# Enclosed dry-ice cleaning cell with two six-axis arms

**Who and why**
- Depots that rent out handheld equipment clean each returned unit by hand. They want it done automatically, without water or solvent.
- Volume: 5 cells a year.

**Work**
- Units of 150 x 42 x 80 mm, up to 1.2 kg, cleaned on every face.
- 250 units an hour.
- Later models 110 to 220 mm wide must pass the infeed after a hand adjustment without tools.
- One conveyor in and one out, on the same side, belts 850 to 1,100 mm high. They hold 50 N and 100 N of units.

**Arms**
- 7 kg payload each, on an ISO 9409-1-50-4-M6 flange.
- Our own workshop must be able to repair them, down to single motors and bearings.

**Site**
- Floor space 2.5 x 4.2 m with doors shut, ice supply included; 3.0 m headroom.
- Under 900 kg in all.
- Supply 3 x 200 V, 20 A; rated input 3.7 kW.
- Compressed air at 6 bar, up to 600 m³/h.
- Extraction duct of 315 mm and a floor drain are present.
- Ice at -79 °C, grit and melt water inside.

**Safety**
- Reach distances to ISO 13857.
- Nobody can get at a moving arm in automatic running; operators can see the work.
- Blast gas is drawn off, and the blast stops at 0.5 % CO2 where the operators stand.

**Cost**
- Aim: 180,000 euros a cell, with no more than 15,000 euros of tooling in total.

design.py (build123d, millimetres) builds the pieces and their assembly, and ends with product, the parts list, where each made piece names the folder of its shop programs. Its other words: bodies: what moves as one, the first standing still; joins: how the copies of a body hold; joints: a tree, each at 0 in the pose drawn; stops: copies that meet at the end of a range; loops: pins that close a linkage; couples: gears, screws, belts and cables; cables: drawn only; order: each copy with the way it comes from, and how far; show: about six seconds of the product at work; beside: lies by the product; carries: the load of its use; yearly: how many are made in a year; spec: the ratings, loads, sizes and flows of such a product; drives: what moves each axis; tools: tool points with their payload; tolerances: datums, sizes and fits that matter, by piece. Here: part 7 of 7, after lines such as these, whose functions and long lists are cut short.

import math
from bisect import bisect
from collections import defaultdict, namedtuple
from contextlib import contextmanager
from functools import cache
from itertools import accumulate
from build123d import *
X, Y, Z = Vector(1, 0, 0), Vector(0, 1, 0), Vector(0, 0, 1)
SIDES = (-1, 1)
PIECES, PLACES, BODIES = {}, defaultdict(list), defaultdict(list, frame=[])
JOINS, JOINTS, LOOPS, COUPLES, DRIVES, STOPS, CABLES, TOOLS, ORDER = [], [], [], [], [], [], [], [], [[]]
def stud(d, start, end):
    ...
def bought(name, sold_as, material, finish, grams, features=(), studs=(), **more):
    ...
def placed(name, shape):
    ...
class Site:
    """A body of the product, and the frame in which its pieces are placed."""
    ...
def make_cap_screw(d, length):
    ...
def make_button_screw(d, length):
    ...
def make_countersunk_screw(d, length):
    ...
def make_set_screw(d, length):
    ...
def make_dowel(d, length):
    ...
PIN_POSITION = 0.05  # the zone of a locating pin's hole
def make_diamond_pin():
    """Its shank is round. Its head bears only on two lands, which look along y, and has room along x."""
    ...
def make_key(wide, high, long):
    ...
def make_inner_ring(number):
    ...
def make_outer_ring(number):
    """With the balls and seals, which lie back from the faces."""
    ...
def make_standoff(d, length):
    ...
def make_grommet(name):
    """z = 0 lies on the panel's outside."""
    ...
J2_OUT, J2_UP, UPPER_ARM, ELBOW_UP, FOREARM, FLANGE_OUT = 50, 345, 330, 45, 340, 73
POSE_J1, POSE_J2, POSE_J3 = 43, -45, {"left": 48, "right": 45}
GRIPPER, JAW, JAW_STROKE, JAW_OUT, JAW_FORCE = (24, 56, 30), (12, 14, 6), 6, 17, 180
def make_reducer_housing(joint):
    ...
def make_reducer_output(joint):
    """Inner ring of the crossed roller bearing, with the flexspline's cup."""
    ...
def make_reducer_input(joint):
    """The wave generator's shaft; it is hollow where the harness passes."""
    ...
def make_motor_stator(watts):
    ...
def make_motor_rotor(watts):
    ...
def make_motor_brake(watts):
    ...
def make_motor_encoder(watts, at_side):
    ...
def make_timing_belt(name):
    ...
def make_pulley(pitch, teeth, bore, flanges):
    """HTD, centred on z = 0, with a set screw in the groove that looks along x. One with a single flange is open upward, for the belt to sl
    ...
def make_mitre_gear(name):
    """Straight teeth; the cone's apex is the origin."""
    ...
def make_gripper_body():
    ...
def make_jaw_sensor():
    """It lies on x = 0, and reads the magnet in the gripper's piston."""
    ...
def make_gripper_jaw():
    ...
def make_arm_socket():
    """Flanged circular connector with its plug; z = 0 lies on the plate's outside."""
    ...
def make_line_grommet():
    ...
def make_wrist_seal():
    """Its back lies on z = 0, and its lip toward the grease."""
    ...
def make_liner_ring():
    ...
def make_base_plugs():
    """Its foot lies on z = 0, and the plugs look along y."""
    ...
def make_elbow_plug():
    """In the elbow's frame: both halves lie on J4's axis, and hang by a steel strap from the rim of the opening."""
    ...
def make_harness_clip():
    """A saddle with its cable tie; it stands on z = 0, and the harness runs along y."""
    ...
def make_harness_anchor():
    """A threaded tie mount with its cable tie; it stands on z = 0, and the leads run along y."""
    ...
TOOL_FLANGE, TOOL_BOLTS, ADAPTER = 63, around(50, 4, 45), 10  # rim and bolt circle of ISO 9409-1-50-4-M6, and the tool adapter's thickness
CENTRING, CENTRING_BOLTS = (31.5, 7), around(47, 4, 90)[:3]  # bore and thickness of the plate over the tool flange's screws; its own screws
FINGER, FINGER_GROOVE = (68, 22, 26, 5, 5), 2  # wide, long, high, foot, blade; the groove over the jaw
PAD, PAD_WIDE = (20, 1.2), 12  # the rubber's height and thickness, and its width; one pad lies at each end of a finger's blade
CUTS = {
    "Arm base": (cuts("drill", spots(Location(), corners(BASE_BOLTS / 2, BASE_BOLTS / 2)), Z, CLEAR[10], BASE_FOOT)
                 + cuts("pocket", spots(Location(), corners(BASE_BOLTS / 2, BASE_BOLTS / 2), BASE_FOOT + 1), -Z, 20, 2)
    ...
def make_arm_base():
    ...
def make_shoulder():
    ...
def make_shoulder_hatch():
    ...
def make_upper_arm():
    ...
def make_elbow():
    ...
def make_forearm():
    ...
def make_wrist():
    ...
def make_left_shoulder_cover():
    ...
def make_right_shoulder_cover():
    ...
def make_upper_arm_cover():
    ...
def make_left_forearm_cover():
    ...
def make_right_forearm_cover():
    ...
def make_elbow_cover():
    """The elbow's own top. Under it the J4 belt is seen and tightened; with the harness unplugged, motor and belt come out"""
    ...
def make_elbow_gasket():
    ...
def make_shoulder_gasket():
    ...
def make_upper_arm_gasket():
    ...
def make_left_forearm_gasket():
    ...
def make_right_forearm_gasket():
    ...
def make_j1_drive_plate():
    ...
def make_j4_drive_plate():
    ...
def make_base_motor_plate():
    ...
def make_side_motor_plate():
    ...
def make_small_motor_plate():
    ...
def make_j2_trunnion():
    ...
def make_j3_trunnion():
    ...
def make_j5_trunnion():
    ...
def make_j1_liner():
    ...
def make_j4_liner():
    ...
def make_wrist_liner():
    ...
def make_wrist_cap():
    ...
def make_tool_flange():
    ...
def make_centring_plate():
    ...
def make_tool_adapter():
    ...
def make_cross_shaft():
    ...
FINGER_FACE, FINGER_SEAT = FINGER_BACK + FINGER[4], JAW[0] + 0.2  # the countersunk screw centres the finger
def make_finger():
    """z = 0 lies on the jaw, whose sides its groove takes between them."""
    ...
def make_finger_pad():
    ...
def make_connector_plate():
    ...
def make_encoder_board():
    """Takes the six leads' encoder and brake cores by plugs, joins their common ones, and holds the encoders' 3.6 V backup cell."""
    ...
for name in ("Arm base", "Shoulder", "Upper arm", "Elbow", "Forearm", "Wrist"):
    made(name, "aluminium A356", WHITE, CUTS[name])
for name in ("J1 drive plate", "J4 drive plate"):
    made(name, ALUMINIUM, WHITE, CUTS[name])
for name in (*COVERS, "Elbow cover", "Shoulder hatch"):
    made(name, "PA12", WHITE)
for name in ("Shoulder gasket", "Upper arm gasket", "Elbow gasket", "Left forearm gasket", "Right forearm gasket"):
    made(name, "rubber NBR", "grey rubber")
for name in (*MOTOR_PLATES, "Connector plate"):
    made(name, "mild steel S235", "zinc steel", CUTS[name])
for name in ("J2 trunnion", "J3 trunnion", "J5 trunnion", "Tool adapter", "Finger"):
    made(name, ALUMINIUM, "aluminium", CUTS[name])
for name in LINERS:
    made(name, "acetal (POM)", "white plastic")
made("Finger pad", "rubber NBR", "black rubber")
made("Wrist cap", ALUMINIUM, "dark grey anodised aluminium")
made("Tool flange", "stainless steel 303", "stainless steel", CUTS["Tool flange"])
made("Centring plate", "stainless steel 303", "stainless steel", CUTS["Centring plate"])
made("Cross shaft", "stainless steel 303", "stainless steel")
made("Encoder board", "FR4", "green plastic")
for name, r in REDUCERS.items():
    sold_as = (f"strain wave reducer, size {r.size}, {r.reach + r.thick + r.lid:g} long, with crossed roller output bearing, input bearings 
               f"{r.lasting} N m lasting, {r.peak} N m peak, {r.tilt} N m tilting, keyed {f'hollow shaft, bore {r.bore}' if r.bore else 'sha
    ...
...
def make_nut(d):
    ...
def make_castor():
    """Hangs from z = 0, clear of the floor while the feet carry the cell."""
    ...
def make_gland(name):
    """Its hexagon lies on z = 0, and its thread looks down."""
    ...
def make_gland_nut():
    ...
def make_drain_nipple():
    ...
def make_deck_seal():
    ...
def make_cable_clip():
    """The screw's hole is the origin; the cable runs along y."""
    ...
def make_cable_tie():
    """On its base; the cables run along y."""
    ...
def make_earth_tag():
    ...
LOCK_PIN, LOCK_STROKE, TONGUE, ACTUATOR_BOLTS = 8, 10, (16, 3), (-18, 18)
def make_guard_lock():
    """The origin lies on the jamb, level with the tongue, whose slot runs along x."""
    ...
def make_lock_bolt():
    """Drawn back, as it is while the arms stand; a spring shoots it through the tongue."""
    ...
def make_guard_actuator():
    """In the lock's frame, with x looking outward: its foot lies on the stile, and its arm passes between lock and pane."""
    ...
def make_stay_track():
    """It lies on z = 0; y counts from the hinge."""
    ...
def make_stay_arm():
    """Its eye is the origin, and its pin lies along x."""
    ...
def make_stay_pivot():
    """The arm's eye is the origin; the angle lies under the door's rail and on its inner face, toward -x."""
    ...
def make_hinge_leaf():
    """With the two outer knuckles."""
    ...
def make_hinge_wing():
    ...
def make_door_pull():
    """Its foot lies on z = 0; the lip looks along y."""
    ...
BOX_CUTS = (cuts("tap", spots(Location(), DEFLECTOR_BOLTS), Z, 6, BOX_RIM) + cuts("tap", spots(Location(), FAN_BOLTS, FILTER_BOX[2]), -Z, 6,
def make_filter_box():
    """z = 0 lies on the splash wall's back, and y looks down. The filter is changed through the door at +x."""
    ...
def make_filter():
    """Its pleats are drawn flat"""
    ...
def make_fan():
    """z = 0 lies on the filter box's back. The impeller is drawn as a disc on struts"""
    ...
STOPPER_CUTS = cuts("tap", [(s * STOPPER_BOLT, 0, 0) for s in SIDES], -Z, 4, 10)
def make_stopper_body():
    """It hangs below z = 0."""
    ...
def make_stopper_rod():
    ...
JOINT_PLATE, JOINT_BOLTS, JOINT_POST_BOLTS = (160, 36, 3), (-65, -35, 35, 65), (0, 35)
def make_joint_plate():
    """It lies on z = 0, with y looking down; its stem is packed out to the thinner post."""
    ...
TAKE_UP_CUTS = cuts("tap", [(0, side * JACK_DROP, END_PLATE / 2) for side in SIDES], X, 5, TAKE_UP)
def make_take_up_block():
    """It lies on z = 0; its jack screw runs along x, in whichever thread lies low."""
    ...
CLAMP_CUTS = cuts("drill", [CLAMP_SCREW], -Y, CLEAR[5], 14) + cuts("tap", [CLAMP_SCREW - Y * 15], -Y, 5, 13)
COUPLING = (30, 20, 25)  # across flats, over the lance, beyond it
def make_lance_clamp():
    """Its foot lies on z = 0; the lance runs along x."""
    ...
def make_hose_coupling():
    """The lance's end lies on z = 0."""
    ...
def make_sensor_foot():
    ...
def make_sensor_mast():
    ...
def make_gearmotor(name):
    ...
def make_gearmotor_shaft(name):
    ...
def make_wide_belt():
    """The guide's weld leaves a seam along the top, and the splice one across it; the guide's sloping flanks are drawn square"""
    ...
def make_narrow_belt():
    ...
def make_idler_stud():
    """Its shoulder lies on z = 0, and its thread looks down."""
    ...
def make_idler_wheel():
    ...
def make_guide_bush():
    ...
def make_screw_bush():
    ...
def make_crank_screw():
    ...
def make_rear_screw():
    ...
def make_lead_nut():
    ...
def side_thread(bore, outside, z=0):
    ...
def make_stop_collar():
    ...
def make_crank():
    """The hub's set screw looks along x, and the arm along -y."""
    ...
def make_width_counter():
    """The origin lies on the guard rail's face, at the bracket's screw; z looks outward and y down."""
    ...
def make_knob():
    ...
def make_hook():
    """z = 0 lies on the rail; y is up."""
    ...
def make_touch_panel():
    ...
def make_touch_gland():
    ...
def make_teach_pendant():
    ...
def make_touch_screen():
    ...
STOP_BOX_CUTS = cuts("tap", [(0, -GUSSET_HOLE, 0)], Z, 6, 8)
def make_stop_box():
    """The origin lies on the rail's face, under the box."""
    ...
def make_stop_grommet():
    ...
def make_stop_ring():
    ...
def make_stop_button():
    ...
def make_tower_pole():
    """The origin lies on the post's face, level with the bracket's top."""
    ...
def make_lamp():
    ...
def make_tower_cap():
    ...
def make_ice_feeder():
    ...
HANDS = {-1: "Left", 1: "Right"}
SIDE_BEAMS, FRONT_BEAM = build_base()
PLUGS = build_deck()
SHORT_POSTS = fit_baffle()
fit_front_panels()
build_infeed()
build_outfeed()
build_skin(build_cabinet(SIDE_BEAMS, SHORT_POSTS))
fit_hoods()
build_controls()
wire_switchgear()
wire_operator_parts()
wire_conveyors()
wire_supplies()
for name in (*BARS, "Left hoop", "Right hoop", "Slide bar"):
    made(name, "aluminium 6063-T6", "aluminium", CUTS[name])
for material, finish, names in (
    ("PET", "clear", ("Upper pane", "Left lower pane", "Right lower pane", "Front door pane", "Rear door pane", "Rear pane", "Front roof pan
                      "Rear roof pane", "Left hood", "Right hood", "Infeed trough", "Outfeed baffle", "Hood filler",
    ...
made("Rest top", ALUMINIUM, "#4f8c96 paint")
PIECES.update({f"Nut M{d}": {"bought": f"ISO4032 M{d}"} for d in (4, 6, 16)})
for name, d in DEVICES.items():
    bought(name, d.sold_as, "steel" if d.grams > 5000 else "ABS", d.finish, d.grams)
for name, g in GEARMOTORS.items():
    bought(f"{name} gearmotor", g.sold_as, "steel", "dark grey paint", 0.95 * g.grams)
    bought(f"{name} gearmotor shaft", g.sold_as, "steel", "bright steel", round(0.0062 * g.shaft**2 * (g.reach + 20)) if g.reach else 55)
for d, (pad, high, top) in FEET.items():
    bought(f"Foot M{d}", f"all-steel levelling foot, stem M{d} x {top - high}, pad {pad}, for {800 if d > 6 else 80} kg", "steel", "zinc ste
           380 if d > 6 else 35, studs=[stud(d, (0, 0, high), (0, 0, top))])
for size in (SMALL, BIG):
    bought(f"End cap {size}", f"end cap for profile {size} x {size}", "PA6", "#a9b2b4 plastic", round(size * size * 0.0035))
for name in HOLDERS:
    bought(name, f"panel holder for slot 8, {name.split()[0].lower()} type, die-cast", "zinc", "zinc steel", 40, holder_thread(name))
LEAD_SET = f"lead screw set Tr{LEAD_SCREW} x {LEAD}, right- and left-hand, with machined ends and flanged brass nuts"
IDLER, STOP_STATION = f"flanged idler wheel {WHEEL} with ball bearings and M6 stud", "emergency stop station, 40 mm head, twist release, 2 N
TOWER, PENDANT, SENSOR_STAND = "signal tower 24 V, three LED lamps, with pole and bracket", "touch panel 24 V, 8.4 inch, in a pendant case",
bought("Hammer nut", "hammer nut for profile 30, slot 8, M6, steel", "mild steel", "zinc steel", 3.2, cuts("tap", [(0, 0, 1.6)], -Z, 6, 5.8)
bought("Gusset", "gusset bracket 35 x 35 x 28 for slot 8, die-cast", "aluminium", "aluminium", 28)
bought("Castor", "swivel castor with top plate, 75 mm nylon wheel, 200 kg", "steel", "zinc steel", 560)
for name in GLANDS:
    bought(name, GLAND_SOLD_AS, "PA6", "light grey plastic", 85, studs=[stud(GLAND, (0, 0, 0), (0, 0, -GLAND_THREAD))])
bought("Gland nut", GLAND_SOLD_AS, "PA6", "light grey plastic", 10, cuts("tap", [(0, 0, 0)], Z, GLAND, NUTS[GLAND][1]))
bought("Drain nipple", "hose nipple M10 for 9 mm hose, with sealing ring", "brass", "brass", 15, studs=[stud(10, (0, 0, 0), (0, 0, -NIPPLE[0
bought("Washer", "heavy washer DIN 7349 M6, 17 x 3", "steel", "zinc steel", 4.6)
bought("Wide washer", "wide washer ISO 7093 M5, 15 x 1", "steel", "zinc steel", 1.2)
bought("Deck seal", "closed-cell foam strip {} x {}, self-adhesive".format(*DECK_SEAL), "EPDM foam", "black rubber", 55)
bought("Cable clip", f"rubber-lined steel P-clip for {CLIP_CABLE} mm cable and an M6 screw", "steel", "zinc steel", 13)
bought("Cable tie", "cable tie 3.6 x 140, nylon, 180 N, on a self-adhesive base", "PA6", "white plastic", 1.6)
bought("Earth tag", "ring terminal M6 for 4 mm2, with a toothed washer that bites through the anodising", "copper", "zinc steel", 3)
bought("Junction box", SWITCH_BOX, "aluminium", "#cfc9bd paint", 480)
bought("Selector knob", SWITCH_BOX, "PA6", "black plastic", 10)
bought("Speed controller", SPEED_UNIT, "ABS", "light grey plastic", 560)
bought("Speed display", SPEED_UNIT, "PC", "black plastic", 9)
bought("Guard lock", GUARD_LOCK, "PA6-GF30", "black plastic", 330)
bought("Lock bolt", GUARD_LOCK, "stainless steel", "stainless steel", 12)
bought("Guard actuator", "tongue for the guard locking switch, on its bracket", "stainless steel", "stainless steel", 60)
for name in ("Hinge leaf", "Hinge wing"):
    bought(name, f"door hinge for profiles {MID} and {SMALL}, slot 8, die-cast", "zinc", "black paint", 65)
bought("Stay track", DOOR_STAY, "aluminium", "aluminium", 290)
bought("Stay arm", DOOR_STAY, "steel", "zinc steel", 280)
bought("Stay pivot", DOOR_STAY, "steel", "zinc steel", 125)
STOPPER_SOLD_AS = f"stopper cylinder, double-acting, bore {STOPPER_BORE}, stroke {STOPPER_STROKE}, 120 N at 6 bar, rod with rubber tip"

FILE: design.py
bought("Stopper body", STOPPER_SOLD_AS, "aluminium", "aluminium", 90, STOPPER_CUTS)
bought("Stopper rod", STOPPER_SOLD_AS, "steel", "bright steel", 28)
bought("Joint plate", f"T joining plate for profiles {MID} and {SMALL}, slot 8, {JOINT_PLATE[0]} long", "aluminium", "aluminium", 75)
bought("Door pull", "ledge handle for slot 8, 100 long", "aluminium", "aluminium", 48)
bought("Take-up block", "jack screw block for slot 8, M5", "aluminium", "aluminium", 38, TAKE_UP_CUTS)
bought("Teach pendant", "teach pendant for two arm controllers, with mode key, three-position enabling switch and stop button", "ABS", "dark grey plastic", 1000)
bought("Hose coupling", f"compression coupling from {LANCE[0]} mm tube to blast hose", "stainless steel", "stainless steel", 190)
bought("Fan", f"in-line duct fan {FAN[0]} mm, 200 V 320 W, 1750 m3/h free, 750 Pa shut off, with airflow switch and flange", "steel", "#27343f paint", 6300)
BOX_SOLD_AS = "duct filter box with side door and feet, and pleated panel filter {} x {} x {}, ISO coarse 65 %, moisture-proof".format(*FILTER)
bought("Filter box", BOX_SOLD_AS, "steel", "zinc steel", 6500, BOX_CUTS)
bought("Filter", BOX_SOLD_AS, "PP", "white plastic", 1100)
bought("Lance clamp", f"slit clamp with foot for {LANCE[0]} mm tube", "aluminium", "aluminium", 58, CLAMP_CUTS)
bought("Sensor foot", SENSOR_STAND, "zinc", "black paint", 80)
bought("Sensor mast", SENSOR_STAND, "stainless steel", "stainless steel", 170)
bought("Wide belt", f"endless conveyor belt, PVC on fabric, {WIDE_BELT} wide, with a welded V-guide K6", "rubber", "#2a6a66 rubber", 1820, flexible=True)
bought("Narrow belt", f"endless conveyor belt, polyurethane, {NARROW_BELT} wide", "rubber", "#128a82 rubber", 68, flexible=True)
bought("Idler stud", IDLER, "steel", "bright steel", 13, studs=[stud(6, (0, 0, 0), (0, 0, -13))])
bought("Idler wheel", IDLER, "aluminium", "aluminium", 32)
bought("Guide bush", f"flanged sintered bronze bush {SHAFT} x {SHAFT + 4} x 20", "sintered bronze", "bronze", 13)
bought("Screw bush", f"flanged sintered bronze bush {SCREW_END} x {SCREW_END + 4} x 10", "sintered bronze", "bronze", 6)
bought("Crank screw", LEAD_SET, "steel C45", "blackened steel", 600)
bought("Rear screw", LEAD_SET, "steel C45", "blackened steel", 530)
bought("Lead nut", LEAD_SET, "brass", "brass", 90)
bought("Stop collar", f"set collar DIN 705, bore {SHAFT}", "steel", "zinc steel", 24, side_thread(SHAFT, 22, 6))
bought("Crank", f"crank handle, throw {CRANK_THROW}, bore {SCREW_END}", "steel", "chrome", 140, side_thread(SCREW_END, 24, 8))
bought("Width counter", f"mechanical position indicator, hollow shaft {SCREW_END}, with bracket", "PA6", "#f0641e plastic", 60)
bought("Knob", "knurled knob with M6 stud", "PA6", "black plastic", 5, studs=[stud(6, (0, 0, 0), (0, 0, -7))])
bought("Hook", "pendant hook for slot 8", "PA6", "black plastic", 22)
bought("Touch panel", PENDANT, "aluminium", "#c4c6c2 paint", 2600)
bought("Touch screen", PENDANT, "glass", "#2c3a4c plastic", 115)
bought("Touch gland", PENDANT, "PA6", "black plastic", 12)
bought("Stop grommet", STOP_STATION, "rubber", "black rubber", 2)
bought("Stop box", STOP_STATION, "aluminium", "aluminium", 330, STOP_BOX_CUTS)
bought("Stop ring", STOP_STATION, "PA6", "yellow plastic", 4)
bought("Stop button", STOP_STATION, "PA6", "red plastic", 25)
bought("Tower pole", TOWER, "aluminium", "#dcdcde paint", 300)
bought("Tower cap", TOWER, "ABS", "#dcdcde plastic", 40)
for colour, finish in (("Green", "#11a874"), ("Amber", "#f39a12"), ("Red", "#c2121f")):
    bought(f"{colour} lamp", TOWER, "PC", f"{finish} plastic", 25)
bought("Ice feeder", "dry-ice feeder 200 V 400 W with insulated hopper, metering rotor, air cock and two outlets, each with its blast valve", "stainless steel",
       "stainless steel", 85000)


# ---------------------------------------------------------------- the working cycle

WORK_OUT = FLANGE_OUT + CENTRING[1] + ADAPTER + GRIPPER[2] + JAW[2] + FINGER[2] - PAD[0] + WORK[2] / 2  # from the wrist's centre to the middle of the work
GRIP = JAW_OUT - FINGER_FACE - PAD[1] - WORK[1] / 2
PICK, LAY_DOWN = Vector(INFEED_X, STRIP_Y[1] - PICK_STOP[0] - WORK[1] / 2, BELT_Z + WORK[2] / 2), Vector(-OUTFEED_X, 440, BELT_Z + WORK[2] / 2)
JET_SPOT, HAND_OVER, LIFT = Vector(-NOZZLE_X, NOZZLE_Y, NOZZLE_TIP - 80), Vector(0, ARM_Y, 1300), Z * 130
JET_TRACK, EDGE_TILT = 20, 45  # the least width that the jet cleans, which is the step between passes; how far the tool rises to show it the far edge
SWEEP = (WORK[0] - JET_TRACK) / 2
TAUGHT = {  # for the left arm, and mirrored for the right: the middle of the work, the tool's way, the jaws' way, and a turn of J6 from there
    "over infeed": (PICK + LIFT, -Z, Y, 0), "pick": (PICK, -Z, Y, 0), "over outfeed": (LAY_DOWN + LIFT, -Z, Y, 0), "lay down": (LAY_DOWN, -Z, Y, 0),
    "hand over": (HAND_OVER, X, Z, 0), "drawn back": (HAND_OVER - X * 90, X, Z, 0),
}
# Each arm cleans the half of the work that lies away from its fingers: two bands right round it, over both faces and both ends, and two passes along the far edge.
ROUND_WORK = [(-180, SWEEP), (-180, -SWEEP), (-90, 0), (0, SWEEP), (0, -SWEEP), (90, 0), (180, SWEEP)]  # the turn of J6, and the work's shift under the jet
for band, way in enumerate(SIDES):
    for k, (turn, shift) in enumerate(ROUND_WORK[::-way]):
        from_spot = Vector(shift, (band + 0.5) * JET_TRACK - WORK[2] / 2, -WORK[turn % 180 == 0] / 2)
        TAUGHT["band", band, k] = (JET_SPOT + from_spot, Y, Z, turn)
for k, (side, shift) in enumerate(((1, SWEEP), (1, -SWEEP), (-1, -SWEEP), (-1, SWEEP))):
    tool, jaws = (v.rotate(Axis.X, EDGE_TILT) for v in (Y, Z))
    TAUGHT["edge", k] = (JET_SPOT + X * shift - tool * WORK[2] / 2 - jaws * side * WORK[1] / 4, tool, jaws, ROUND_WORK[0][0])


def joint_angles(at, tool, jaws, turn):
    """Of the left arm, elbow up, with J1 counted from the front toward the cell's middle."""
    x, y, z = at - tool * WORK_OUT - Vector(-ARM_X, ARM_Y, ARM_Z + J2_UP)
    out, link = math.hypot(x, y) - J2_OUT, math.hypot(FOREARM, ELBOW_UP)
    span, rise = math.hypot(out, z), math.atan2(z, out)
    corner = lambda near, far: math.acos((near**2 + span**2 - far**2) / (2 * near * span))
    j1, j2, pitch = map(math.degrees, (math.atan2(x, -y), math.pi / 2 - rise - corner(UPPER_ARM, link), math.atan2(ELBOW_UP, FOREARM) - rise + corner(link, UPPER_ARM)))
    elbow = Rot(0, 0, j1 - 90) * Rot(0, pitch, 0)
    t = Site(elbow.inverse()).way(tool)
    j4 = math.atan(-t.Y / t.Z)
    j4, j5 = map(math.degrees, (j4, math.atan2(t.Y * math.sin(j4) - t.Z * math.cos(j4), t.X)))
    g = Site((elbow * Rot(j4, 0, 0) * Rot(0, j5, 0)).inverse()).way(jaws)
    return j1, j2, pitch - j2, j4, j5, math.degrees(math.atan(g.Y / g.Z)) + turn


def to_pose(hand, name, shut):
    """Joint values, counted from the waiting pose in which the arms are drawn."""
    mirror = 1 if hand == "left" else -1
    waiting = (POSE_J1, POSE_J2, POSE_J3[hand], 0, 90 - POSE_J2 - POSE_J3[hand], 0)
    angles = joint_angles(*TAUGHT[name]) if name in TAUGHT else waiting
    return {**{f"{hand} J{k}": round((a - w) * (mirror if k in (1, 4, 6) else 1), 2) for k, (a, w) in enumerate(zip(angles, waiting), 1)},
            **{f"{hand} jaw {k}": round(GRIP * shut, 2) for k in (1, 2)}}


def blasting(hand):
    """From the first band's start on."""
    bands = [(0.15, to_pose(hand, ("band", band, k), True)) for band in (0, 1) for k in range(len(ROUND_WORK))]
    return bands[1:] + [(0.15 if k else 0.3, to_pose(hand, ("edge", k), True)) for k in range(4)]


def locks(shut):
    return {f"{hand} {bay} door lock".lower(): LOCK_STROKE * shut for hand in HANDS.values() for bay in DOOR_BAYS}


def belts(infeed, outfeed):
    return {"left infeed belt": -infeed, "right infeed belt": -infeed, "outfeed belt": outfeed}


SHOW = [{"move": move, "seconds": seconds} for seconds, move in (
    (0.2, {**locks(True), "width crank": 720, "clamp": STOPPER_STROKE}),
    (0.1, {"gate": -STOPPER_STROKE}),
    (0.8, {**belts(280, 0), **to_pose("left", "over infeed", False)}),
    (0.3, {"gate": 0, **to_pose("left", "pick", False)}),
    (0.1, {"clamp": 0, **to_pose("left", "pick", True)}),
    (0.3, to_pose("left", "over infeed", True)),
    (0.8, to_pose("left", ("band", 0, 0), True)),
    *blasting("left"),
    (0.6, {**to_pose("left", "hand over", True), **to_pose("right", "drawn back", False)}),
    (0.2, to_pose("right", "hand over", False)),
    (0.1, to_pose("right", "hand over", True)),
    (0.1, to_pose("left", "hand over", False)),  # only once the right jaws' sensor reports the work between them
    (0.2, to_pose("left", "drawn back", False)),
    (0.6, {**to_pose("left", "waiting", False), **to_pose("right", ("band", 0, 0), True)}),
    *blasting("right"),
    (0.8, to_pose("right", "over outfeed", True)),
    (0.3, to_pose("right", "lay down", True)),
    (0.1, to_pose("right", "lay down", False)),
    (0.2, to_pose("right", "over outfeed", False)),
    (0.8, {**belts(560, 280), **to_pose("right", "waiting", False)}),
    (0.1, locks(False)),
)]

if __name__ == "__main__":
    assembly = Compound(children=[
        *placed("Arm base", make_arm_base()),  # Arm base
        *placed("Shoulder", make_shoulder()),  # Shoulder
        *placed("Upper arm", make_upper_arm()),  # Upper arm
        *placed("Elbow", make_elbow()),  # Elbow
        *placed("Forearm", make_forearm()),  # Forearm
        *placed("Wrist", make_wrist()),  # Wrist
        *placed("J1 drive plate", make_j1_drive_plate()),  # J1 drive plate
        *placed("J4 drive plate", make_j4_drive_plate()),  # J4 drive plate
        *placed("Left shoulder cover", make_left_shoulder_cover()),  # Left shoulder cover
        *placed("Right shoulder cover", make_right_shoulder_cover()),  # Right shoulder cover
        *placed("Upper arm cover", make_upper_arm_cover()),  # Upper arm cover
        *placed("Elbow cover", make_elbow_cover()),  # Elbow cover
        *placed("Left forearm cover", make_left_forearm_cover()),  # Left forearm cover
        *placed("Right forearm cover", make_right_forearm_cover()),  # Right forearm cover
        *placed("Shoulder hatch", make_shoulder_hatch()),  # Shoulder hatch
        *placed("Shoulder gasket", make_shoulder_gasket()),  # Shoulder gasket
        *placed("Upper arm gasket", make_upper_arm_gasket()),  # Upper arm gasket
        *placed("Elbow gasket", make_elbow_gasket()),  # Elbow gasket
        *placed("Left forearm gasket", make_left_forearm_gasket()),  # Left forearm gasket
        *placed("Right forearm gasket", make_right_forearm_gasket()),  # Right forearm gasket
        *placed("Base motor plate", make_base_motor_plate()),  # Base motor plate
        *placed("Side motor plate", make_side_motor_plate()),  # Side motor plate
        *placed("Small motor plate", make_small_motor_plate()),  # Small motor plate
        *placed("Connector plate", make_connector_plate()),  # Connector plate
        *placed("J2 trunnion", make_j2_trunnion()),  # J2 trunnion
        *placed("J3 trunnion", make_j3_trunnion()),  # J3 trunnion
        *placed("J5 trunnion", make_j5_trunnion()),  # J5 trunnion
        *placed("Tool adapter", make_tool_adapter()),  # Tool adapter
        *placed("Finger", make_finger()),  # Finger
        *placed("J1 liner", make_j1_liner()),  # J1 liner
        *placed("J4 liner", make_j4_liner()),  # J4 liner
        *placed("Wrist liner", make_wrist_liner()),  # Wrist liner
        *placed("Finger pad", make_finger_pad()),  # Finger pad
        *placed("Wrist cap", make_wrist_cap()),  # Wrist cap
        *placed("Tool flange", make_tool_flange()),  # Tool flange
        *placed("Centring plate", make_centring_plate()),  # Centring plate
        *placed("Cross shaft", make_cross_shaft()),  # Cross shaft
        *placed("Encoder board", make_encoder_board()),  # Encoder board
        *placed("Corner leg", make_corner_leg()),  # Corner leg
        *placed("Side sill", make_side_sill()),  # Side sill
        *placed("Cross sill", make_cross_sill()),  # Cross sill
        *placed("Cross beam", make_cross_beam()),  # Cross beam
        *placed("Middle leg", make_middle_leg()),  # Middle leg
        *placed("Left side beam", make_left_side_beam()),  # Left side beam
        *placed("Right side beam", make_right_side_beam()),  # Right side beam
        *placed("Backplate rail", make_backplate_rail()),  # Backplate rail
        *placed("Front beam", make_front_beam()),  # Front beam
        *placed("Rear beam", make_rear_beam()),  # Rear beam
        *placed("Deck bearer", make_deck_bearer()),  # Deck bearer
        *placed("Stand leg", make_stand_leg()),  # Stand leg
        *placed("Left infeed leg", make_left_infeed_leg()),  # Left infeed leg
        *placed("Shelf rail", make_shelf_rail()),  # Shelf rail
        *placed("Shelf tail", make_shelf_tail()),  # Shelf tail
        *placed("Tail leg", make_tail_leg()),  # Tail leg
        *placed("Infeed stand rail", make_infeed_stand_rail()),  # Infeed stand rail
        *placed("Right infeed leg", make_right_infeed_leg()),  # Right infeed leg
        *placed("Stand tie", make_stand_tie()),  # Stand tie
        *placed("Stand cross rail", make_stand_cross_rail()),  # Stand cross rail
        *placed("Guard post", make_guard_post()),  # Guard post
        *placed("Guard prop", make_guard_prop()),  # Guard prop
        *placed("Guard bar", make_guard_bar()),  # Guard bar
        *placed("Right guard rail", make_right_guard_rail()),  # Right guard rail
        *placed("Left guard rail", make_left_guard_rail()),  # Left guard rail
        *placed("Outfeed stand rail", make_outfeed_stand_rail()),  # Outfeed stand rail
        *placed("Outfeed rail", make_outfeed_rail()),  # Outfeed rail
        *placed("Bed bar", make_bed_bar()),  # Bed bar
        *placed("End stop", make_end_stop()),  # End stop
        *placed("Short post", make_short_post()),  # Short post
        *placed("Front rail", make_front_rail()),  # Front rail
        *placed("Rear rail", make_rear_rail()),  # Rear rail
        *placed("Centre post", make_centre_post()),  # Centre post
        *placed("Rear post", make_rear_post()),  # Rear post
        *placed("Front roof beam", make_front_roof_beam()),  # Front roof beam
        *placed("Rear roof beam", make_rear_roof_beam()),  # Rear roof beam
        *placed("Side post", make_side_post()),  # Side post
        *placed("Left roof beam", make_left_roof_beam()),  # Left roof beam
        *placed("Right roof beam", make_right_roof_beam()),  # Right roof beam
        *placed("Roof tie", make_roof_tie()),  # Roof tie
        *placed("Nozzle beam", make_nozzle_beam()),  # Nozzle beam
        *placed("Nozzle hanger", make_nozzle_hanger()),  # Nozzle hanger
        *placed("Door stile", make_door_stile()),  # Door stile
        *placed("Front door rail", make_front_door_rail()),  # Front door rail
        *placed("Rear door rail", make_rear_door_rail()),  # Rear door rail
        *placed("Left hoop", make_left_hoop()),  # Left hoop
        *placed("Right hoop", make_right_hoop()),  # Right hoop
        *placed("Slide bar", make_slide_bar()),  # Slide bar
        *placed("Upper pane", make_upper_pane()),  # Upper pane
        *placed("Left lower pane", make_left_lower_pane()),  # Left lower pane
        *placed("Right lower pane", make_right_lower_pane()),  # Right lower pane
        *placed("Front door pane", make_front_door_pane()),  # Front door pane
        *placed("Rear door pane", make_rear_door_pane()),  # Rear door pane
        *placed("Rear pane", make_rear_pane()),  # Rear pane
        *placed("Front roof pane", make_front_roof_pane()),  # Front roof pane
        *placed("Rear roof pane", make_rear_roof_pane()),  # Rear roof pane
        *placed("Left hood", make_left_hood()),  # Left hood
        *placed("Right hood", make_right_hood()),  # Right hood
        *placed("Infeed trough", make_infeed_trough()),  # Infeed trough
        *placed("Outfeed baffle", make_outfeed_baffle()),  # Outfeed baffle
        *placed("Hood filler", make_hood_filler()),  # Hood filler
        *placed("Left lip", make_left_lip()),  # Left lip
        *placed("Right lip", make_right_lip()),  # Right lip
        *placed("Deflector", make_deflector()),  # Deflector
        *placed("Tray mat", make_tray_mat()),  # Tray mat
        *placed("Drip roof", make_drip_roof()),  # Drip roof
        *placed("Front panel", make_front_panel()),  # Front panel
        *placed("Side panel", make_side_panel()),  # Side panel
        *placed("Rear panel", make_rear_panel()),  # Rear panel
        *placed("Service panel", make_service_panel()),  # Service panel
        *placed("Blue strip", make_blue_strip()),  # Blue strip
        *placed("Shelf", make_shelf()),  # Shelf
        *placed("Floor", make_floor()),  # Floor
        *placed("Backplate", make_backplate()),  # Backplate
        *placed("Arm plate", make_arm_plate()),  # Arm plate
        *placed("Foot plate", make_foot_plate()),  # Foot plate
        *placed("Stand bracket", make_stand_bracket()),  # Stand bracket
        *placed("Deck bracket", make_deck_bracket()),  # Deck bracket
        *placed("Left deck", make_left_deck()),  # Left deck
        *placed("Right deck", make_right_deck()),  # Right deck
        *placed("Name plate", make_name_plate()),  # Name plate
        *placed("Belt bed", make_belt_bed()),  # Belt bed
        *placed("Centre strip", make_centre_strip()),  # Centre strip
        *placed("Rest plate", make_rest_plate()),  # Rest plate
        *placed("Rest post", make_rest_post()),  # Rest post
        *placed("End plate", make_end_plate()),  # End plate
        *placed("Drive plate", make_drive_plate()),  # Drive plate
        *placed("Stop plate", make_stop_plate()),  # Stop plate
        *placed("Guide post", make_guide_post()),  # Guide post
        *placed("Rail plate", make_rail_plate()),  # Rail plate
        *placed("Infeed cheek", make_infeed_cheek()),  # Infeed cheek
        *placed("Shaft lug", make_shaft_lug()),  # Shaft lug
        *placed("Pick stop", make_pick_stop()),  # Pick stop
        *placed("Strip block", make_strip_block()),  # Strip block
        *placed("Drive wheel", make_drive_wheel()),  # Drive wheel
        *placed("Hood stay", make_hood_stay()),  # Hood stay
        *placed("Strip post", make_strip_post()),  # Strip post
        *placed("Lane guide", make_lane_guide()),  # Lane guide
        *placed("Side guide", make_side_guide()),  # Side guide
        *placed("Rest disc", make_rest_disc()),  # Rest disc
        *placed("Splash wall", make_splash_wall()),  # Splash wall
        *placed("Debris tray", make_debris_tray()),  # Debris tray
        *placed("Tray end", make_tray_end()),  # Tray end
        *placed("Lance", make_lance()),  # Lance
        *placed("Nozzle", make_nozzle()),  # Nozzle
        *placed("Long guide rod", make_long_guide_rod()),  # Long guide rod
        *placed("Short guide rod", make_short_guide_rod()),  # Short guide rod
        *placed("Guide shaft", make_guide_shaft()),  # Guide shaft
        *placed("End roller", make_end_roller()),  # End roller
        *placed("Drive roller", make_drive_roller()),  # Drive roller
        *placed("Rest top", make_rest_top()),  # Rest top
        *placed("J1 reducer housing", make_reducer_housing("J1")),  # J1 reducer housing
        *placed("J1 reducer output", make_reducer_output("J1")),  # J1 reducer output
        *placed("J1 reducer input", make_reducer_input("J1")),  # J1 reducer input
        *placed("J2 reducer housing", make_reducer_housing("J2")),  # J2 reducer housing
        *placed("J2 reducer output", make_reducer_output("J2")),  # J2 reducer output
        *placed("J2 reducer input", make_reducer_input("J2")),  # J2 reducer input
        *placed("J3 reducer housing", make_reducer_housing("J3")),  # J3 reducer housing
        *placed("J3 reducer output", make_reducer_output("J3")),  # J3 reducer output
        *placed("J3 reducer input", make_reducer_input("J3")),  # J3 reducer input
        *placed("J4 reducer housing", make_reducer_housing("J4")),  # J4 reducer housing
        *placed("J4 reducer output", make_reducer_output("J4")),  # J4 reducer output
        *placed("J4 reducer input", make_reducer_input("J4")),  # J4 reducer input
        *placed("J5 reducer housing", make_reducer_housing("J5")),  # J5 reducer housing
        *placed("J5 reducer output", make_reducer_output("J5")),  # J5 reducer output
        *placed("J5 reducer input", make_reducer_input("J5")),  # J5 reducer input
        *placed("J6 reducer housing", make_reducer_housing("J6")),  # J6 reducer housing
        *placed("J6 reducer output", make_reducer_output("J6")),  # J6 reducer output
        *placed("J6 reducer input", make_reducer_input("J6")),  # J6 reducer input
        *placed("Motor 600 W stator", make_motor_stator(600)),  # Motor 600 W stator
        *placed("Motor 600 W rotor", make_motor_rotor(600)),  # Motor 600 W rotor
        *placed("Motor 600 W brake", make_motor_brake(600)),  # Motor 600 W brake
        *placed("Motor 600 W encoder", make_motor_encoder(600, False)),  # Motor 600 W encoder
        *placed("Motor 400 W stator", make_motor_stator(400)),  # Motor 400 W stator
        *placed("Motor 400 W rotor", make_motor_rotor(400)),  # Motor 400 W rotor
        *placed("Motor 400 W brake", make_motor_brake(400)),  # Motor 400 W brake
        *placed("Motor 400 W encoder", make_motor_encoder(400, False)),  # Motor 400 W encoder
        *placed("Motor 150 W stator", make_motor_stator(150)),  # Motor 150 W stator
        *placed("Motor 150 W rotor", make_motor_rotor(150)),  # Motor 150 W rotor
        *placed("Motor 150 W brake", make_motor_brake(150)),  # Motor 150 W brake
        *placed("Motor 150 W encoder", make_motor_encoder(150, True)),  # Motor 150 W encoder
        *placed("Motor 400 W side encoder", make_motor_encoder(400, True)),  # Motor 400 W side encoder
        *placed("Wrist mitre gear", make_mitre_gear("Wrist mitre gear")),  # Wrist mitre gear
        *placed("Cross mitre gear", make_mitre_gear("Cross mitre gear")),  # Cross mitre gear
        *placed("Gripper body", make_gripper_body()),  # Gripper body
        *placed("Gripper jaw", make_gripper_jaw()),  # Gripper jaw
        *placed("Arm socket", make_arm_socket()),  # Arm socket
        *placed("Harness clip", make_harness_clip()),  # Harness clip
        *placed("Harness anchor", make_harness_anchor()),  # Harness anchor
        *placed("Line grommet", make_line_grommet()),  # Line grommet
        *placed("Wrist seal", make_wrist_seal()),  # Wrist seal
        *placed("Liner ring", make_liner_ring()),  # Liner ring
        *placed("Jaw sensor", make_jaw_sensor()),  # Jaw sensor
        *placed("Base plugs", make_base_plugs()),  # Base plugs
        *placed("Elbow plug", make_elbow_plug()),  # Elbow plug
        *placed("Hose grommet", make_grommet("Hose grommet")),  # Hose grommet
        *placed("Pulley 5M 32T bore 35 open", make_pulley(5, 32, 35, 1)),  # Pulley 5M 32T bore 35 open
        *placed("Pulley 5M 20T bore 14", make_pulley(5, 20, 14, 2)),  # Pulley 5M 20T bore 14

        *placed("J1 belt", make_timing_belt("J1")),  # J1 belt
        *placed("Bearing 6812 inner ring", make_inner_ring(6812)),  # Bearing 6812 inner ring
        *placed("Bearing 6812 outer ring", make_outer_ring(6812)),  # Bearing 6812 outer ring
        *placed("Pulley 5M 25T bore 14 open", make_pulley(5, 25, 14, 1)),  # Pulley 5M 25T bore 14 open
        *placed("J2 belt", make_timing_belt("J2")),  # J2 belt
        *placed("Bearing 6810 inner ring", make_inner_ring(6810)),  # Bearing 6810 inner ring
        *placed("Bearing 6810 outer ring", make_outer_ring(6810)),  # Bearing 6810 outer ring
        *placed("Pulley 5M 30T bore 14 open", make_pulley(5, 30, 14, 1)),  # Pulley 5M 30T bore 14 open
        *placed("Pulley 5M 32T bore 14", make_pulley(5, 32, 14, 2)),  # Pulley 5M 32T bore 14
        *placed("J3 belt", make_timing_belt("J3")),  # J3 belt
        *placed("Pulley 3M 34T bore 22 open", make_pulley(3, 34, 22, 1)),  # Pulley 3M 34T bore 22 open
        *placed("Pulley 3M 40T bore 8", make_pulley(3, 40, 8, 2)),  # Pulley 3M 40T bore 8
        *placed("J4 belt", make_timing_belt("J4")),  # J4 belt
        *placed("Bearing 6807 inner ring", make_inner_ring(6807)),  # Bearing 6807 inner ring
        *placed("Bearing 6807 outer ring", make_outer_ring(6807)),  # Bearing 6807 outer ring
        *placed("Pulley 3M 28T bore 8 open", make_pulley(3, 28, 8, 1)),  # Pulley 3M 28T bore 8 open
        *placed("Pulley 3M 32T bore 8", make_pulley(3, 32, 8, 2)),  # Pulley 3M 32T bore 8
        *placed("J5 belt", make_timing_belt("J5")),  # J5 belt
        *placed("Bearing 688 inner ring", make_inner_ring(688)),  # Bearing 688 inner ring
        *placed("Bearing 688 outer ring", make_outer_ring(688)),  # Bearing 688 outer ring
        *placed("Pulley 3M 30T bore 8 open", make_pulley(3, 30, 8, 1)),  # Pulley 3M 30T bore 8 open
        *placed("Pulley 3M 24T bore 8", make_pulley(3, 24, 8, 2)),  # Pulley 3M 24T bore 8
        *placed("J6 belt", make_timing_belt("J6")),  # J6 belt
        *placed("Pulley 5M 20T bore 10", make_pulley(5, 20, 10, 2)),  # Pulley 5M 20T bore 10
        *placed("Pulley 5M 20T bore 10 open", make_pulley(5, 20, 10, 1)),  # Pulley 5M 20T bore 10 open
        *placed("Width belt", make_timing_belt("Width")),  # Width belt
        *placed("Bearing 6001 inner ring", make_inner_ring(6001)),  # Bearing 6001 inner ring
        *placed("Bearing 6001 outer ring", make_outer_ring(6001)),  # Bearing 6001 outer ring
        *placed("Arm controller", make_device("Arm controller")),  # Arm controller
        *placed("Isolator", make_device("Isolator")),  # Isolator
        *placed("Breaker", make_device("Breaker")),  # Breaker
        *placed("Contactor", make_device("Contactor")),  # Contactor
        *placed("Power supply", make_device("Power supply")),  # Power supply
        *placed("Safety relay", make_device("Safety relay")),  # Safety relay
        *placed("Sequencer", make_device("Sequencer")),  # Sequencer
        *placed("Terminals", make_device("Terminals")),  # Terminals
        *placed("Valve block", make_device("Valve block")),  # Valve block
        *placed("Dump valve", make_device("Dump valve")),  # Dump valve
        *placed("CO2 monitor", make_device("CO2 monitor")),  # CO2 monitor
        *placed("Reset button", make_device("Reset button")),  # Reset button
        *placed("Tower connector", make_device("Tower connector")),  # Tower connector
        *placed("Photo sensor", make_device("Photo sensor")),  # Photo sensor
        *placed("Outfeed gearmotor", make_gearmotor("Outfeed")),  # Outfeed gearmotor
        *placed("Outfeed gearmotor shaft", make_gearmotor_shaft("Outfeed")),  # Outfeed gearmotor shaft
        *placed("Infeed gearmotor", make_gearmotor("Infeed")),  # Infeed gearmotor
        *placed("Infeed gearmotor shaft", make_gearmotor_shaft("Infeed")),  # Infeed gearmotor shaft
        *placed("Foot M16", make_foot(16)),  # Foot M16
        *placed("Foot M6", make_foot(6)),  # Foot M6
        *placed("End cap 30", make_end_cap(30)),  # End cap 30
        *placed("End cap 80", make_end_cap(80)),  # End cap 80
        *placed("Corner holder", make_corner_holder()),  # Corner holder
        *placed("Edge holder", make_edge_holder()),  # Edge holder
        *placed("Hammer nut", make_hammer_nut()),  # Hammer nut
        *placed("Gusset", make_gusset()),  # Gusset
        *placed("Castor", make_castor()),  # Castor
        *placed("Left floor gland", make_gland("Left floor gland")),  # Left floor gland
        *placed("Right floor gland", make_gland("Right floor gland")),  # Right floor gland
        *placed("Mains gland", make_gland("Mains gland")),  # Mains gland
        *placed("Arm gland", make_gland("Arm gland")),  # Arm gland
        *placed("Left deck gland", make_gland("Left deck gland")),  # Left deck gland
        *placed("Right deck gland", make_gland("Right deck gland")),  # Right deck gland
        *placed("Gland nut", make_gland_nut()),  # Gland nut
        *placed("Button screw M3x6", make_button_screw(3, 6)),  # Button screw M3x6
        *placed("Drain nipple", make_drain_nipple()),  # Drain nipple
        *placed("Washer", make_washer()),  # Washer
        *placed("Wide washer", make_wide_washer()),  # Wide washer
        *placed("Deck seal", make_deck_seal()),  # Deck seal
        *placed("Cable clip", make_cable_clip()),  # Cable clip
        *placed("Cable tie", make_cable_tie()),  # Cable tie
        *placed("Earth tag", make_earth_tag()),  # Earth tag
        *placed("Junction box", make_junction_box()),  # Junction box
        *placed("Selector knob", make_selector_knob()),  # Selector knob
        *placed("Speed controller", make_speed_controller()),  # Speed controller
        *placed("Speed display", make_speed_display()),  # Speed display
        *placed("Guard actuator", make_guard_actuator()),  # Guard actuator
        *placed("Guard lock", make_guard_lock()),  # Guard lock
        *placed("Lock bolt", make_lock_bolt()),  # Lock bolt
        *placed("Stay track", make_stay_track()),  # Stay track
        *placed("Stay arm", make_stay_arm()),  # Stay arm
        *placed("Stay pivot", make_stay_pivot()),  # Stay pivot
        *placed("Stopper body", make_stopper_body()),  # Stopper body
        *placed("Stopper rod", make_stopper_rod()),  # Stopper rod
        *placed("Joint plate", make_joint_plate()),  # Joint plate
        *placed("Hinge leaf", make_hinge_leaf()),  # Hinge leaf
        *placed("Hinge wing", make_hinge_wing()),  # Hinge wing
        *placed("Door pull", make_door_pull()),  # Door pull
        *placed("Take-up block", make_take_up_block()),  # Take-up block
        *placed("Teach pendant", make_teach_pendant()),  # Teach pendant
        *placed("Hose coupling", make_hose_coupling()),  # Hose coupling
        *placed("Fan", make_fan()),  # Fan
        *placed("Filter box", make_filter_box()),  # Filter box
        *placed("Filter", make_filter()),  # Filter
        *placed("Lance clamp", make_lance_clamp()),  # Lance clamp
        *placed("Sensor foot", make_sensor_foot()),  # Sensor foot
        *placed("Sensor mast", make_sensor_mast()),  # Sensor mast
        *placed("Wide belt", make_wide_belt()),  # Wide belt
        *placed("Narrow belt", make_narrow_belt()),  # Narrow belt
        *placed("Idler stud", make_idler_stud()),  # Idler stud
        *placed("Idler wheel", make_idler_wheel()),  # Idler wheel
        *placed("Guide bush", make_guide_bush()),  # Guide bush
        *placed("Screw bush", make_screw_bush()),  # Screw bush
        *placed("Crank screw", make_crank_screw()),  # Crank screw
        *placed("Rear screw", make_rear_screw()),  # Rear screw
        *placed("Lead nut", make_lead_nut()),  # Lead nut
        *placed("Stop collar", make_stop_collar()),  # Stop collar
        *placed("Crank", make_crank()),  # Crank
        *placed("Width counter", make_width_counter()),  # Width counter
        *placed("Knob", make_knob()),  # Knob
        *placed("Hook", make_hook()),  # Hook
        *placed("Touch panel", make_touch_panel()),  # Touch panel
        *placed("Touch screen", make_touch_screen()),  # Touch screen
        *placed("Touch gland", make_touch_gland()),  # Touch gland
        *placed("Stop grommet", make_stop_grommet()),  # Stop grommet
        *placed("Stop box", make_stop_box()),  # Stop box
        *placed("Stop ring", make_stop_ring()),  # Stop ring
        *placed("Stop button", make_stop_button()),  # Stop button
        *placed("Tower pole", make_tower_pole()),  # Tower pole
        *placed("Tower cap", make_tower_cap()),  # Tower cap
        *placed("Green lamp", make_lamp()),  # Green lamp
        *placed("Amber lamp", make_lamp()),  # Amber lamp
        *placed("Red lamp", make_lamp()),  # Red lamp
        *placed("Ice feeder", make_ice_feeder()),  # Ice feeder
        *placed("Button screw M5x8", make_button_screw(5, 8)),  # Button screw M5x8
        *placed("Button screw M5x10", make_button_screw(5, 10)),  # Button screw M5x10
        *placed("Button screw M5x12", make_button_screw(5, 12)),  # Button screw M5x12
        *placed("Button screw M5x25", make_button_screw(5, 25)),  # Button screw M5x25
        *placed("Button screw M6x8", make_button_screw(6, 8)),  # Button screw M6x8
        *placed("Button screw M6x10", make_button_screw(6, 10)),  # Button screw M6x10
        *placed("Button screw M6x12", make_button_screw(6, 12)),  # Button screw M6x12
        *placed("Button screw M6x14", make_button_screw(6, 14)),  # Button screw M6x14
        *placed("Button screw M6x18", make_button_screw(6, 18)),  # Button screw M6x18
        *placed("Button screw M6x20", make_button_screw(6, 20)),  # Button screw M6x20
        *placed("Button screw M6x22", make_button_screw(6, 22)),  # Button screw M6x22
        *placed("Button screw M6x30", make_button_screw(6, 30)),  # Button screw M6x30
        *placed("Button screw M6x40", make_button_screw(6, 40)),  # Button screw M6x40
        *placed("Cap screw M3x6", make_cap_screw(3, 6)),  # Cap screw M3x6
        *placed("Cap screw M3x8", make_cap_screw(3, 8)),  # Cap screw M3x8
        *placed("Cap screw M3x10", make_cap_screw(3, 10)),  # Cap screw M3x10
        *placed("Cap screw M3x12", make_cap_screw(3, 12)),  # Cap screw M3x12
        *placed("Cap screw M3x14", make_cap_screw(3, 14)),  # Cap screw M3x14
        *placed("Cap screw M3x20", make_cap_screw(3, 20)),  # Cap screw M3x20
        *placed("Cap screw M4x6", make_cap_screw(4, 6)),  # Cap screw M4x6
        *placed("Cap screw M4x10", make_cap_screw(4, 10)),  # Cap screw M4x10
        *placed("Cap screw M4x12", make_cap_screw(4, 12)),  # Cap screw M4x12
        *placed("Cap screw M4x14", make_cap_screw(4, 14)),  # Cap screw M4x14
        *placed("Cap screw M4x16", make_cap_screw(4, 16)),  # Cap screw M4x16
        *placed("Cap screw M4x20", make_cap_screw(4, 20)),  # Cap screw M4x20
        *placed("Cap screw M5x14", make_cap_screw(5, 14)),  # Cap screw M5x14
        *placed("Cap screw M5x18", make_cap_screw(5, 18)),  # Cap screw M5x18
        *placed("Cap screw M5x20", make_cap_screw(5, 20)),  # Cap screw M5x20
        *placed("Cap screw M5x25", make_cap_screw(5, 25)),  # Cap screw M5x25
        *placed("Cap screw M5x50", make_cap_screw(5, 50)),  # Cap screw M5x50
        *placed("Cap screw M6x10", make_cap_screw(6, 10)),  # Cap screw M6x10
        *placed("Cap screw M6x12", make_cap_screw(6, 12)),  # Cap screw M6x12
        *placed("Cap screw M6x20", make_cap_screw(6, 20)),  # Cap screw M6x20
        *placed("Cap screw M6x22", make_cap_screw(6, 22)),  # Cap screw M6x22
        *placed("Cap screw M6x25", make_cap_screw(6, 25)),  # Cap screw M6x25
        *placed("Cap screw M6x30", make_cap_screw(6, 30)),  # Cap screw M6x30
        *placed("Cap screw M6x35", make_cap_screw(6, 35)),  # Cap screw M6x35
        *placed("Cap screw M6x45", make_cap_screw(6, 45)),  # Cap screw M6x45
        *placed("Cap screw M6x90", make_cap_screw(6, 90)),  # Cap screw M6x90
        *placed("Cap screw M8x30", make_cap_screw(8, 30)),  # Cap screw M8x30
        *placed("Cap screw M8x50", make_cap_screw(8, 50)),  # Cap screw M8x50
        *placed("Cap screw M8x90", make_cap_screw(8, 90)),  # Cap screw M8x90
        *placed("Cap screw M10x30", make_cap_screw(10, 30)),  # Cap screw M10x30
        *placed("Countersunk screw M4x12", make_countersunk_screw(4, 12)),  # Countersunk screw M4x12
        *placed("Countersunk screw M4x16", make_countersunk_screw(4, 16)),  # Countersunk screw M4x16
        *placed("Countersunk screw M4x25", make_countersunk_screw(4, 25)),  # Countersunk screw M4x25
        *placed("Countersunk screw M6x12", make_countersunk_screw(6, 12)),  # Countersunk screw M6x12
        *placed("Dowel 4x10", make_dowel(4, 10)),  # Dowel 4x10
        *placed("Dowel 6x20", make_dowel(6, 20)),  # Dowel 6x20
        *placed("Dowel 6x16", make_dowel(6, 16)),  # Dowel 6x16
        *placed("Dowel 8x18", make_dowel(8, 18)),  # Dowel 8x18
        *placed("Diamond pin", make_diamond_pin()),  # Diamond pin
        *placed("Key 2x2x8", make_key(2, 2, 8)),  # Key 2x2x8
        *placed("Key 2x2x10", make_key(2, 2, 10)),  # Key 2x2x10
        *placed("Key 4x4x20", make_key(4, 4, 20)),  # Key 4x4x20
        *placed("Key 5x3x10", make_key(5, 3, 10)),  # Key 5x3x10
        *placed("Key 5x5x10", make_key(5, 5, 10)),  # Key 5x5x10
        *placed("Key 5x5x20", make_key(5, 5, 20)),  # Key 5x5x20
        *placed("Nut M4", make_nut(4)),  # Nut M4
        *placed("Nut M6", make_nut(6)),  # Nut M6
        *placed("Nut M16", make_nut(16)),  # Nut M16
        *placed("Set screw M3x3", make_set_screw(3, 3)),  # Set screw M3x3
        *placed("Set screw M4x5", make_set_screw(4, 5)),  # Set screw M4x5
        *placed("Set screw M4x6", make_set_screw(4, 6)),  # Set screw M4x6
        *placed("Set screw M4x8", make_set_screw(4, 8)),  # Set screw M4x8
        *placed("Set screw M4x10", make_set_screw(4, 10)),  # Set screw M4x10
        *placed("Set screw M5x5", make_set_screw(5, 5)),  # Set screw M5x5
        *placed("Set screw M6x6", make_set_screw(6, 6)),  # Set screw M6x6
        *placed("Set screw M6x8", make_set_screw(6, 8)),  # Set screw M6x8
        *placed("Standoff M3x8", make_standoff(3, 8)),  # Standoff M3x8
        *placed("Standoff M3x25", make_standoff(3, 25)),  # Standoff M3x25
        *placed("Standoff M4x40", make_standoff(4, 40)),  # Standoff M4x40
        *placed("Standoff M6x20", make_standoff(6, 20)),  # Standoff M6x20
        *placed("Standoff M6x45", make_standoff(6, 45)),  # Standoff M6x45
    ])

product = {
    "name": "Automatic dry-ice cleaning cell with two six-axis arms",
    "yearly": 5,
    "pieces": PIECES,
    "bodies": BODIES,
    "joins": JOINS,
    "joints": JOINTS,
    "loops": LOOPS,
    "couples": COUPLES,
    "stops": STOPS,
    "drives": DRIVES,
    "tools": TOOLS,
    # 3 x 200 V, 20 A, with earth: white mains cable from the ceiling through the isolator to the breaker, and from there to the terminals: from 10 A ways a
    #   10 mm cable to each arm controller (1.5 kVA), and from a 6 A way a 7 mm one to the fan (320 W). The ice feeder's 6 A way (8 mm cable) lies behind both
    #   contactors in series. The power supply has its own fuse and hangs on the breaker.
    # Earth: in the mains cable to the terminals' bar on the backplate; in their own cables to controllers, arms, fan and feeder; by the green wire to the frame.
    #   Panels, deck and lances get theirs from the frame, by toothed washers under their screws, which aren't drawn
    # Each arm: its controller's six servo drives (12 A peak) and 24 V brake outputs reach the socket by the 16 mm cable. Its 19 large contacts are 18 phases and
    #   earth, and go to the base's plugs, whose bar joins the six earths. Of its 26 small ones, 12 of encoder data, 6 brake feeds, the brakes' return, 5 V, 0 V and
    #   the screens go to the encoder board, which shares out the common ones, and 3.6 V from its cell; 4 are the jaw sensor's (24 V, 0 V and two outputs, to the
    #   controller's inputs). From plugs and board one orange lead of 11 cores goes to each motor; those of J5 and J6 pass the elbow's plug.
    # 24 V, 8.8 A: power supply to the terminals; from 2 A ways to the safety relay and the sequencer. A 6 A way behind the contactors' fourth poles feeds the blast
    #   valves, and by an 8 mm cable through the junction box the speed controller (5 A); its three outputs, each with 24 V and the set speed, come back in that
    #   cable to the terminals and go on to the belt motors (1.5 A, and twice 0.6 A). Both infeed motors regulate to the same set speed.
    # Sequencer: touch panel (12 mm cable), signal tower, the valves of both grippers, gate and clamp, the valve block's pressure switch
    #   sensors, a signal cable to each arm controller, which also reports its jaw sensor, the two blast valves through the terminals and the feeder's cable, the
    #   safety relay's state, and by a 6 mm cable the speed controller's run inputs. With a piece at the gate and the pick place empty, the clamp shuts and the gate
    #   drops; once the pick sensor sees that piece, the gate rises and the clamp opens. The belts run on for 0.3 s, to seat it. The full sensor stops the outfeed,
    #   and the right arm lays a piece down only when that belt has run 0.8 s since the last one; until then it waits with the work in its jaws.
    #   An arm moves off, and the left jaws open at the hand-over, only when the taking jaws report the work. If that signal drops, or the air falls under 5 bar,
    #   arms and blast stop and the red lamp lights.
    # Safety relay, in: two stop buttons, door and bolt of four guard locks (5 mm cables), each controller's standstill output, the reset button, the teach pendant's
    #   stop button, mode key and enabling switch (6 mm cable), the CO2 monitor, and the fan's airflow switch (in the fan's cable, through the terminals). Out, on two
    #   channels each: safe torque off of each arm controller (6 mm cables, which also carry the pendant's data), both contactors, the dump valve, and the locks'
    #   solenoids (0.3 A each), which draw the bolts only when both arms stand without torque and the air is vented. Nothing runs until all four bolts are home.
    #   A stop cuts the drives and closes the brakes, drops feeder, belts and blast valves, and vents the blast air; the grippers keep hold, and
    #   the controllers stay on. With the key at teach and the enabling switch held, an arm runs at 250 mm/s with a door open. No airflow, or 0.5 % of CO2, stops
    #   the blast. The controllers' safe work space limits keep the arms off the panes, and 850 behind the hoods' mouths.
    # Air, 6 bar: from the shop's main through the dump valve to the ice feeder, and from ahead of that valve to the valve block; two blue lines to each gripper, to
    #   the gate and to the clamp. Two black hoses take air and ice from the feeder to the lances. The fan draws 1200 m3/h through a loaded filter, against the
    #   nozzles' 520, so that air flows in at both hoods.
    "cables": CABLES,
    "order": ORDER[0],
    "tolerances": {name: {"features": [{"at": tuple(c.at + c.way * c.depth / 2), "d": c.d, "position": PIN_POSITION} for c in CUTS[name] if "ream" in c.kind]}
                   for name in ("Arm plate", "Arm base", "J1 drive plate")},
    "beside": ["Ice feeder-1"],  # it stands on its own feet behind the cabinet, on its hoses and cable
    "show": SHOW,
    "carries": [{"on": ["Belt bed-1", "Belt bed-2"], "newtons": 100}, {"on": ["Slide bar-1", "Slide bar-2"], "newtons": 50}],
    "spec": {
        "grams": 680000,
        "volts": 200,
        "watts": 3700,
        "flows": [{"of": "air", "bar": 6, "in": (s * NOZZLE_X, NOZZLE_Y, LANCE_TOP + COUPLING[2] - 3), "out": (s * NOZZLE_X, NOZZLE_Y, NOZZLE_TIP + 3), "bore": 7} for s in SIDES],
    },
}
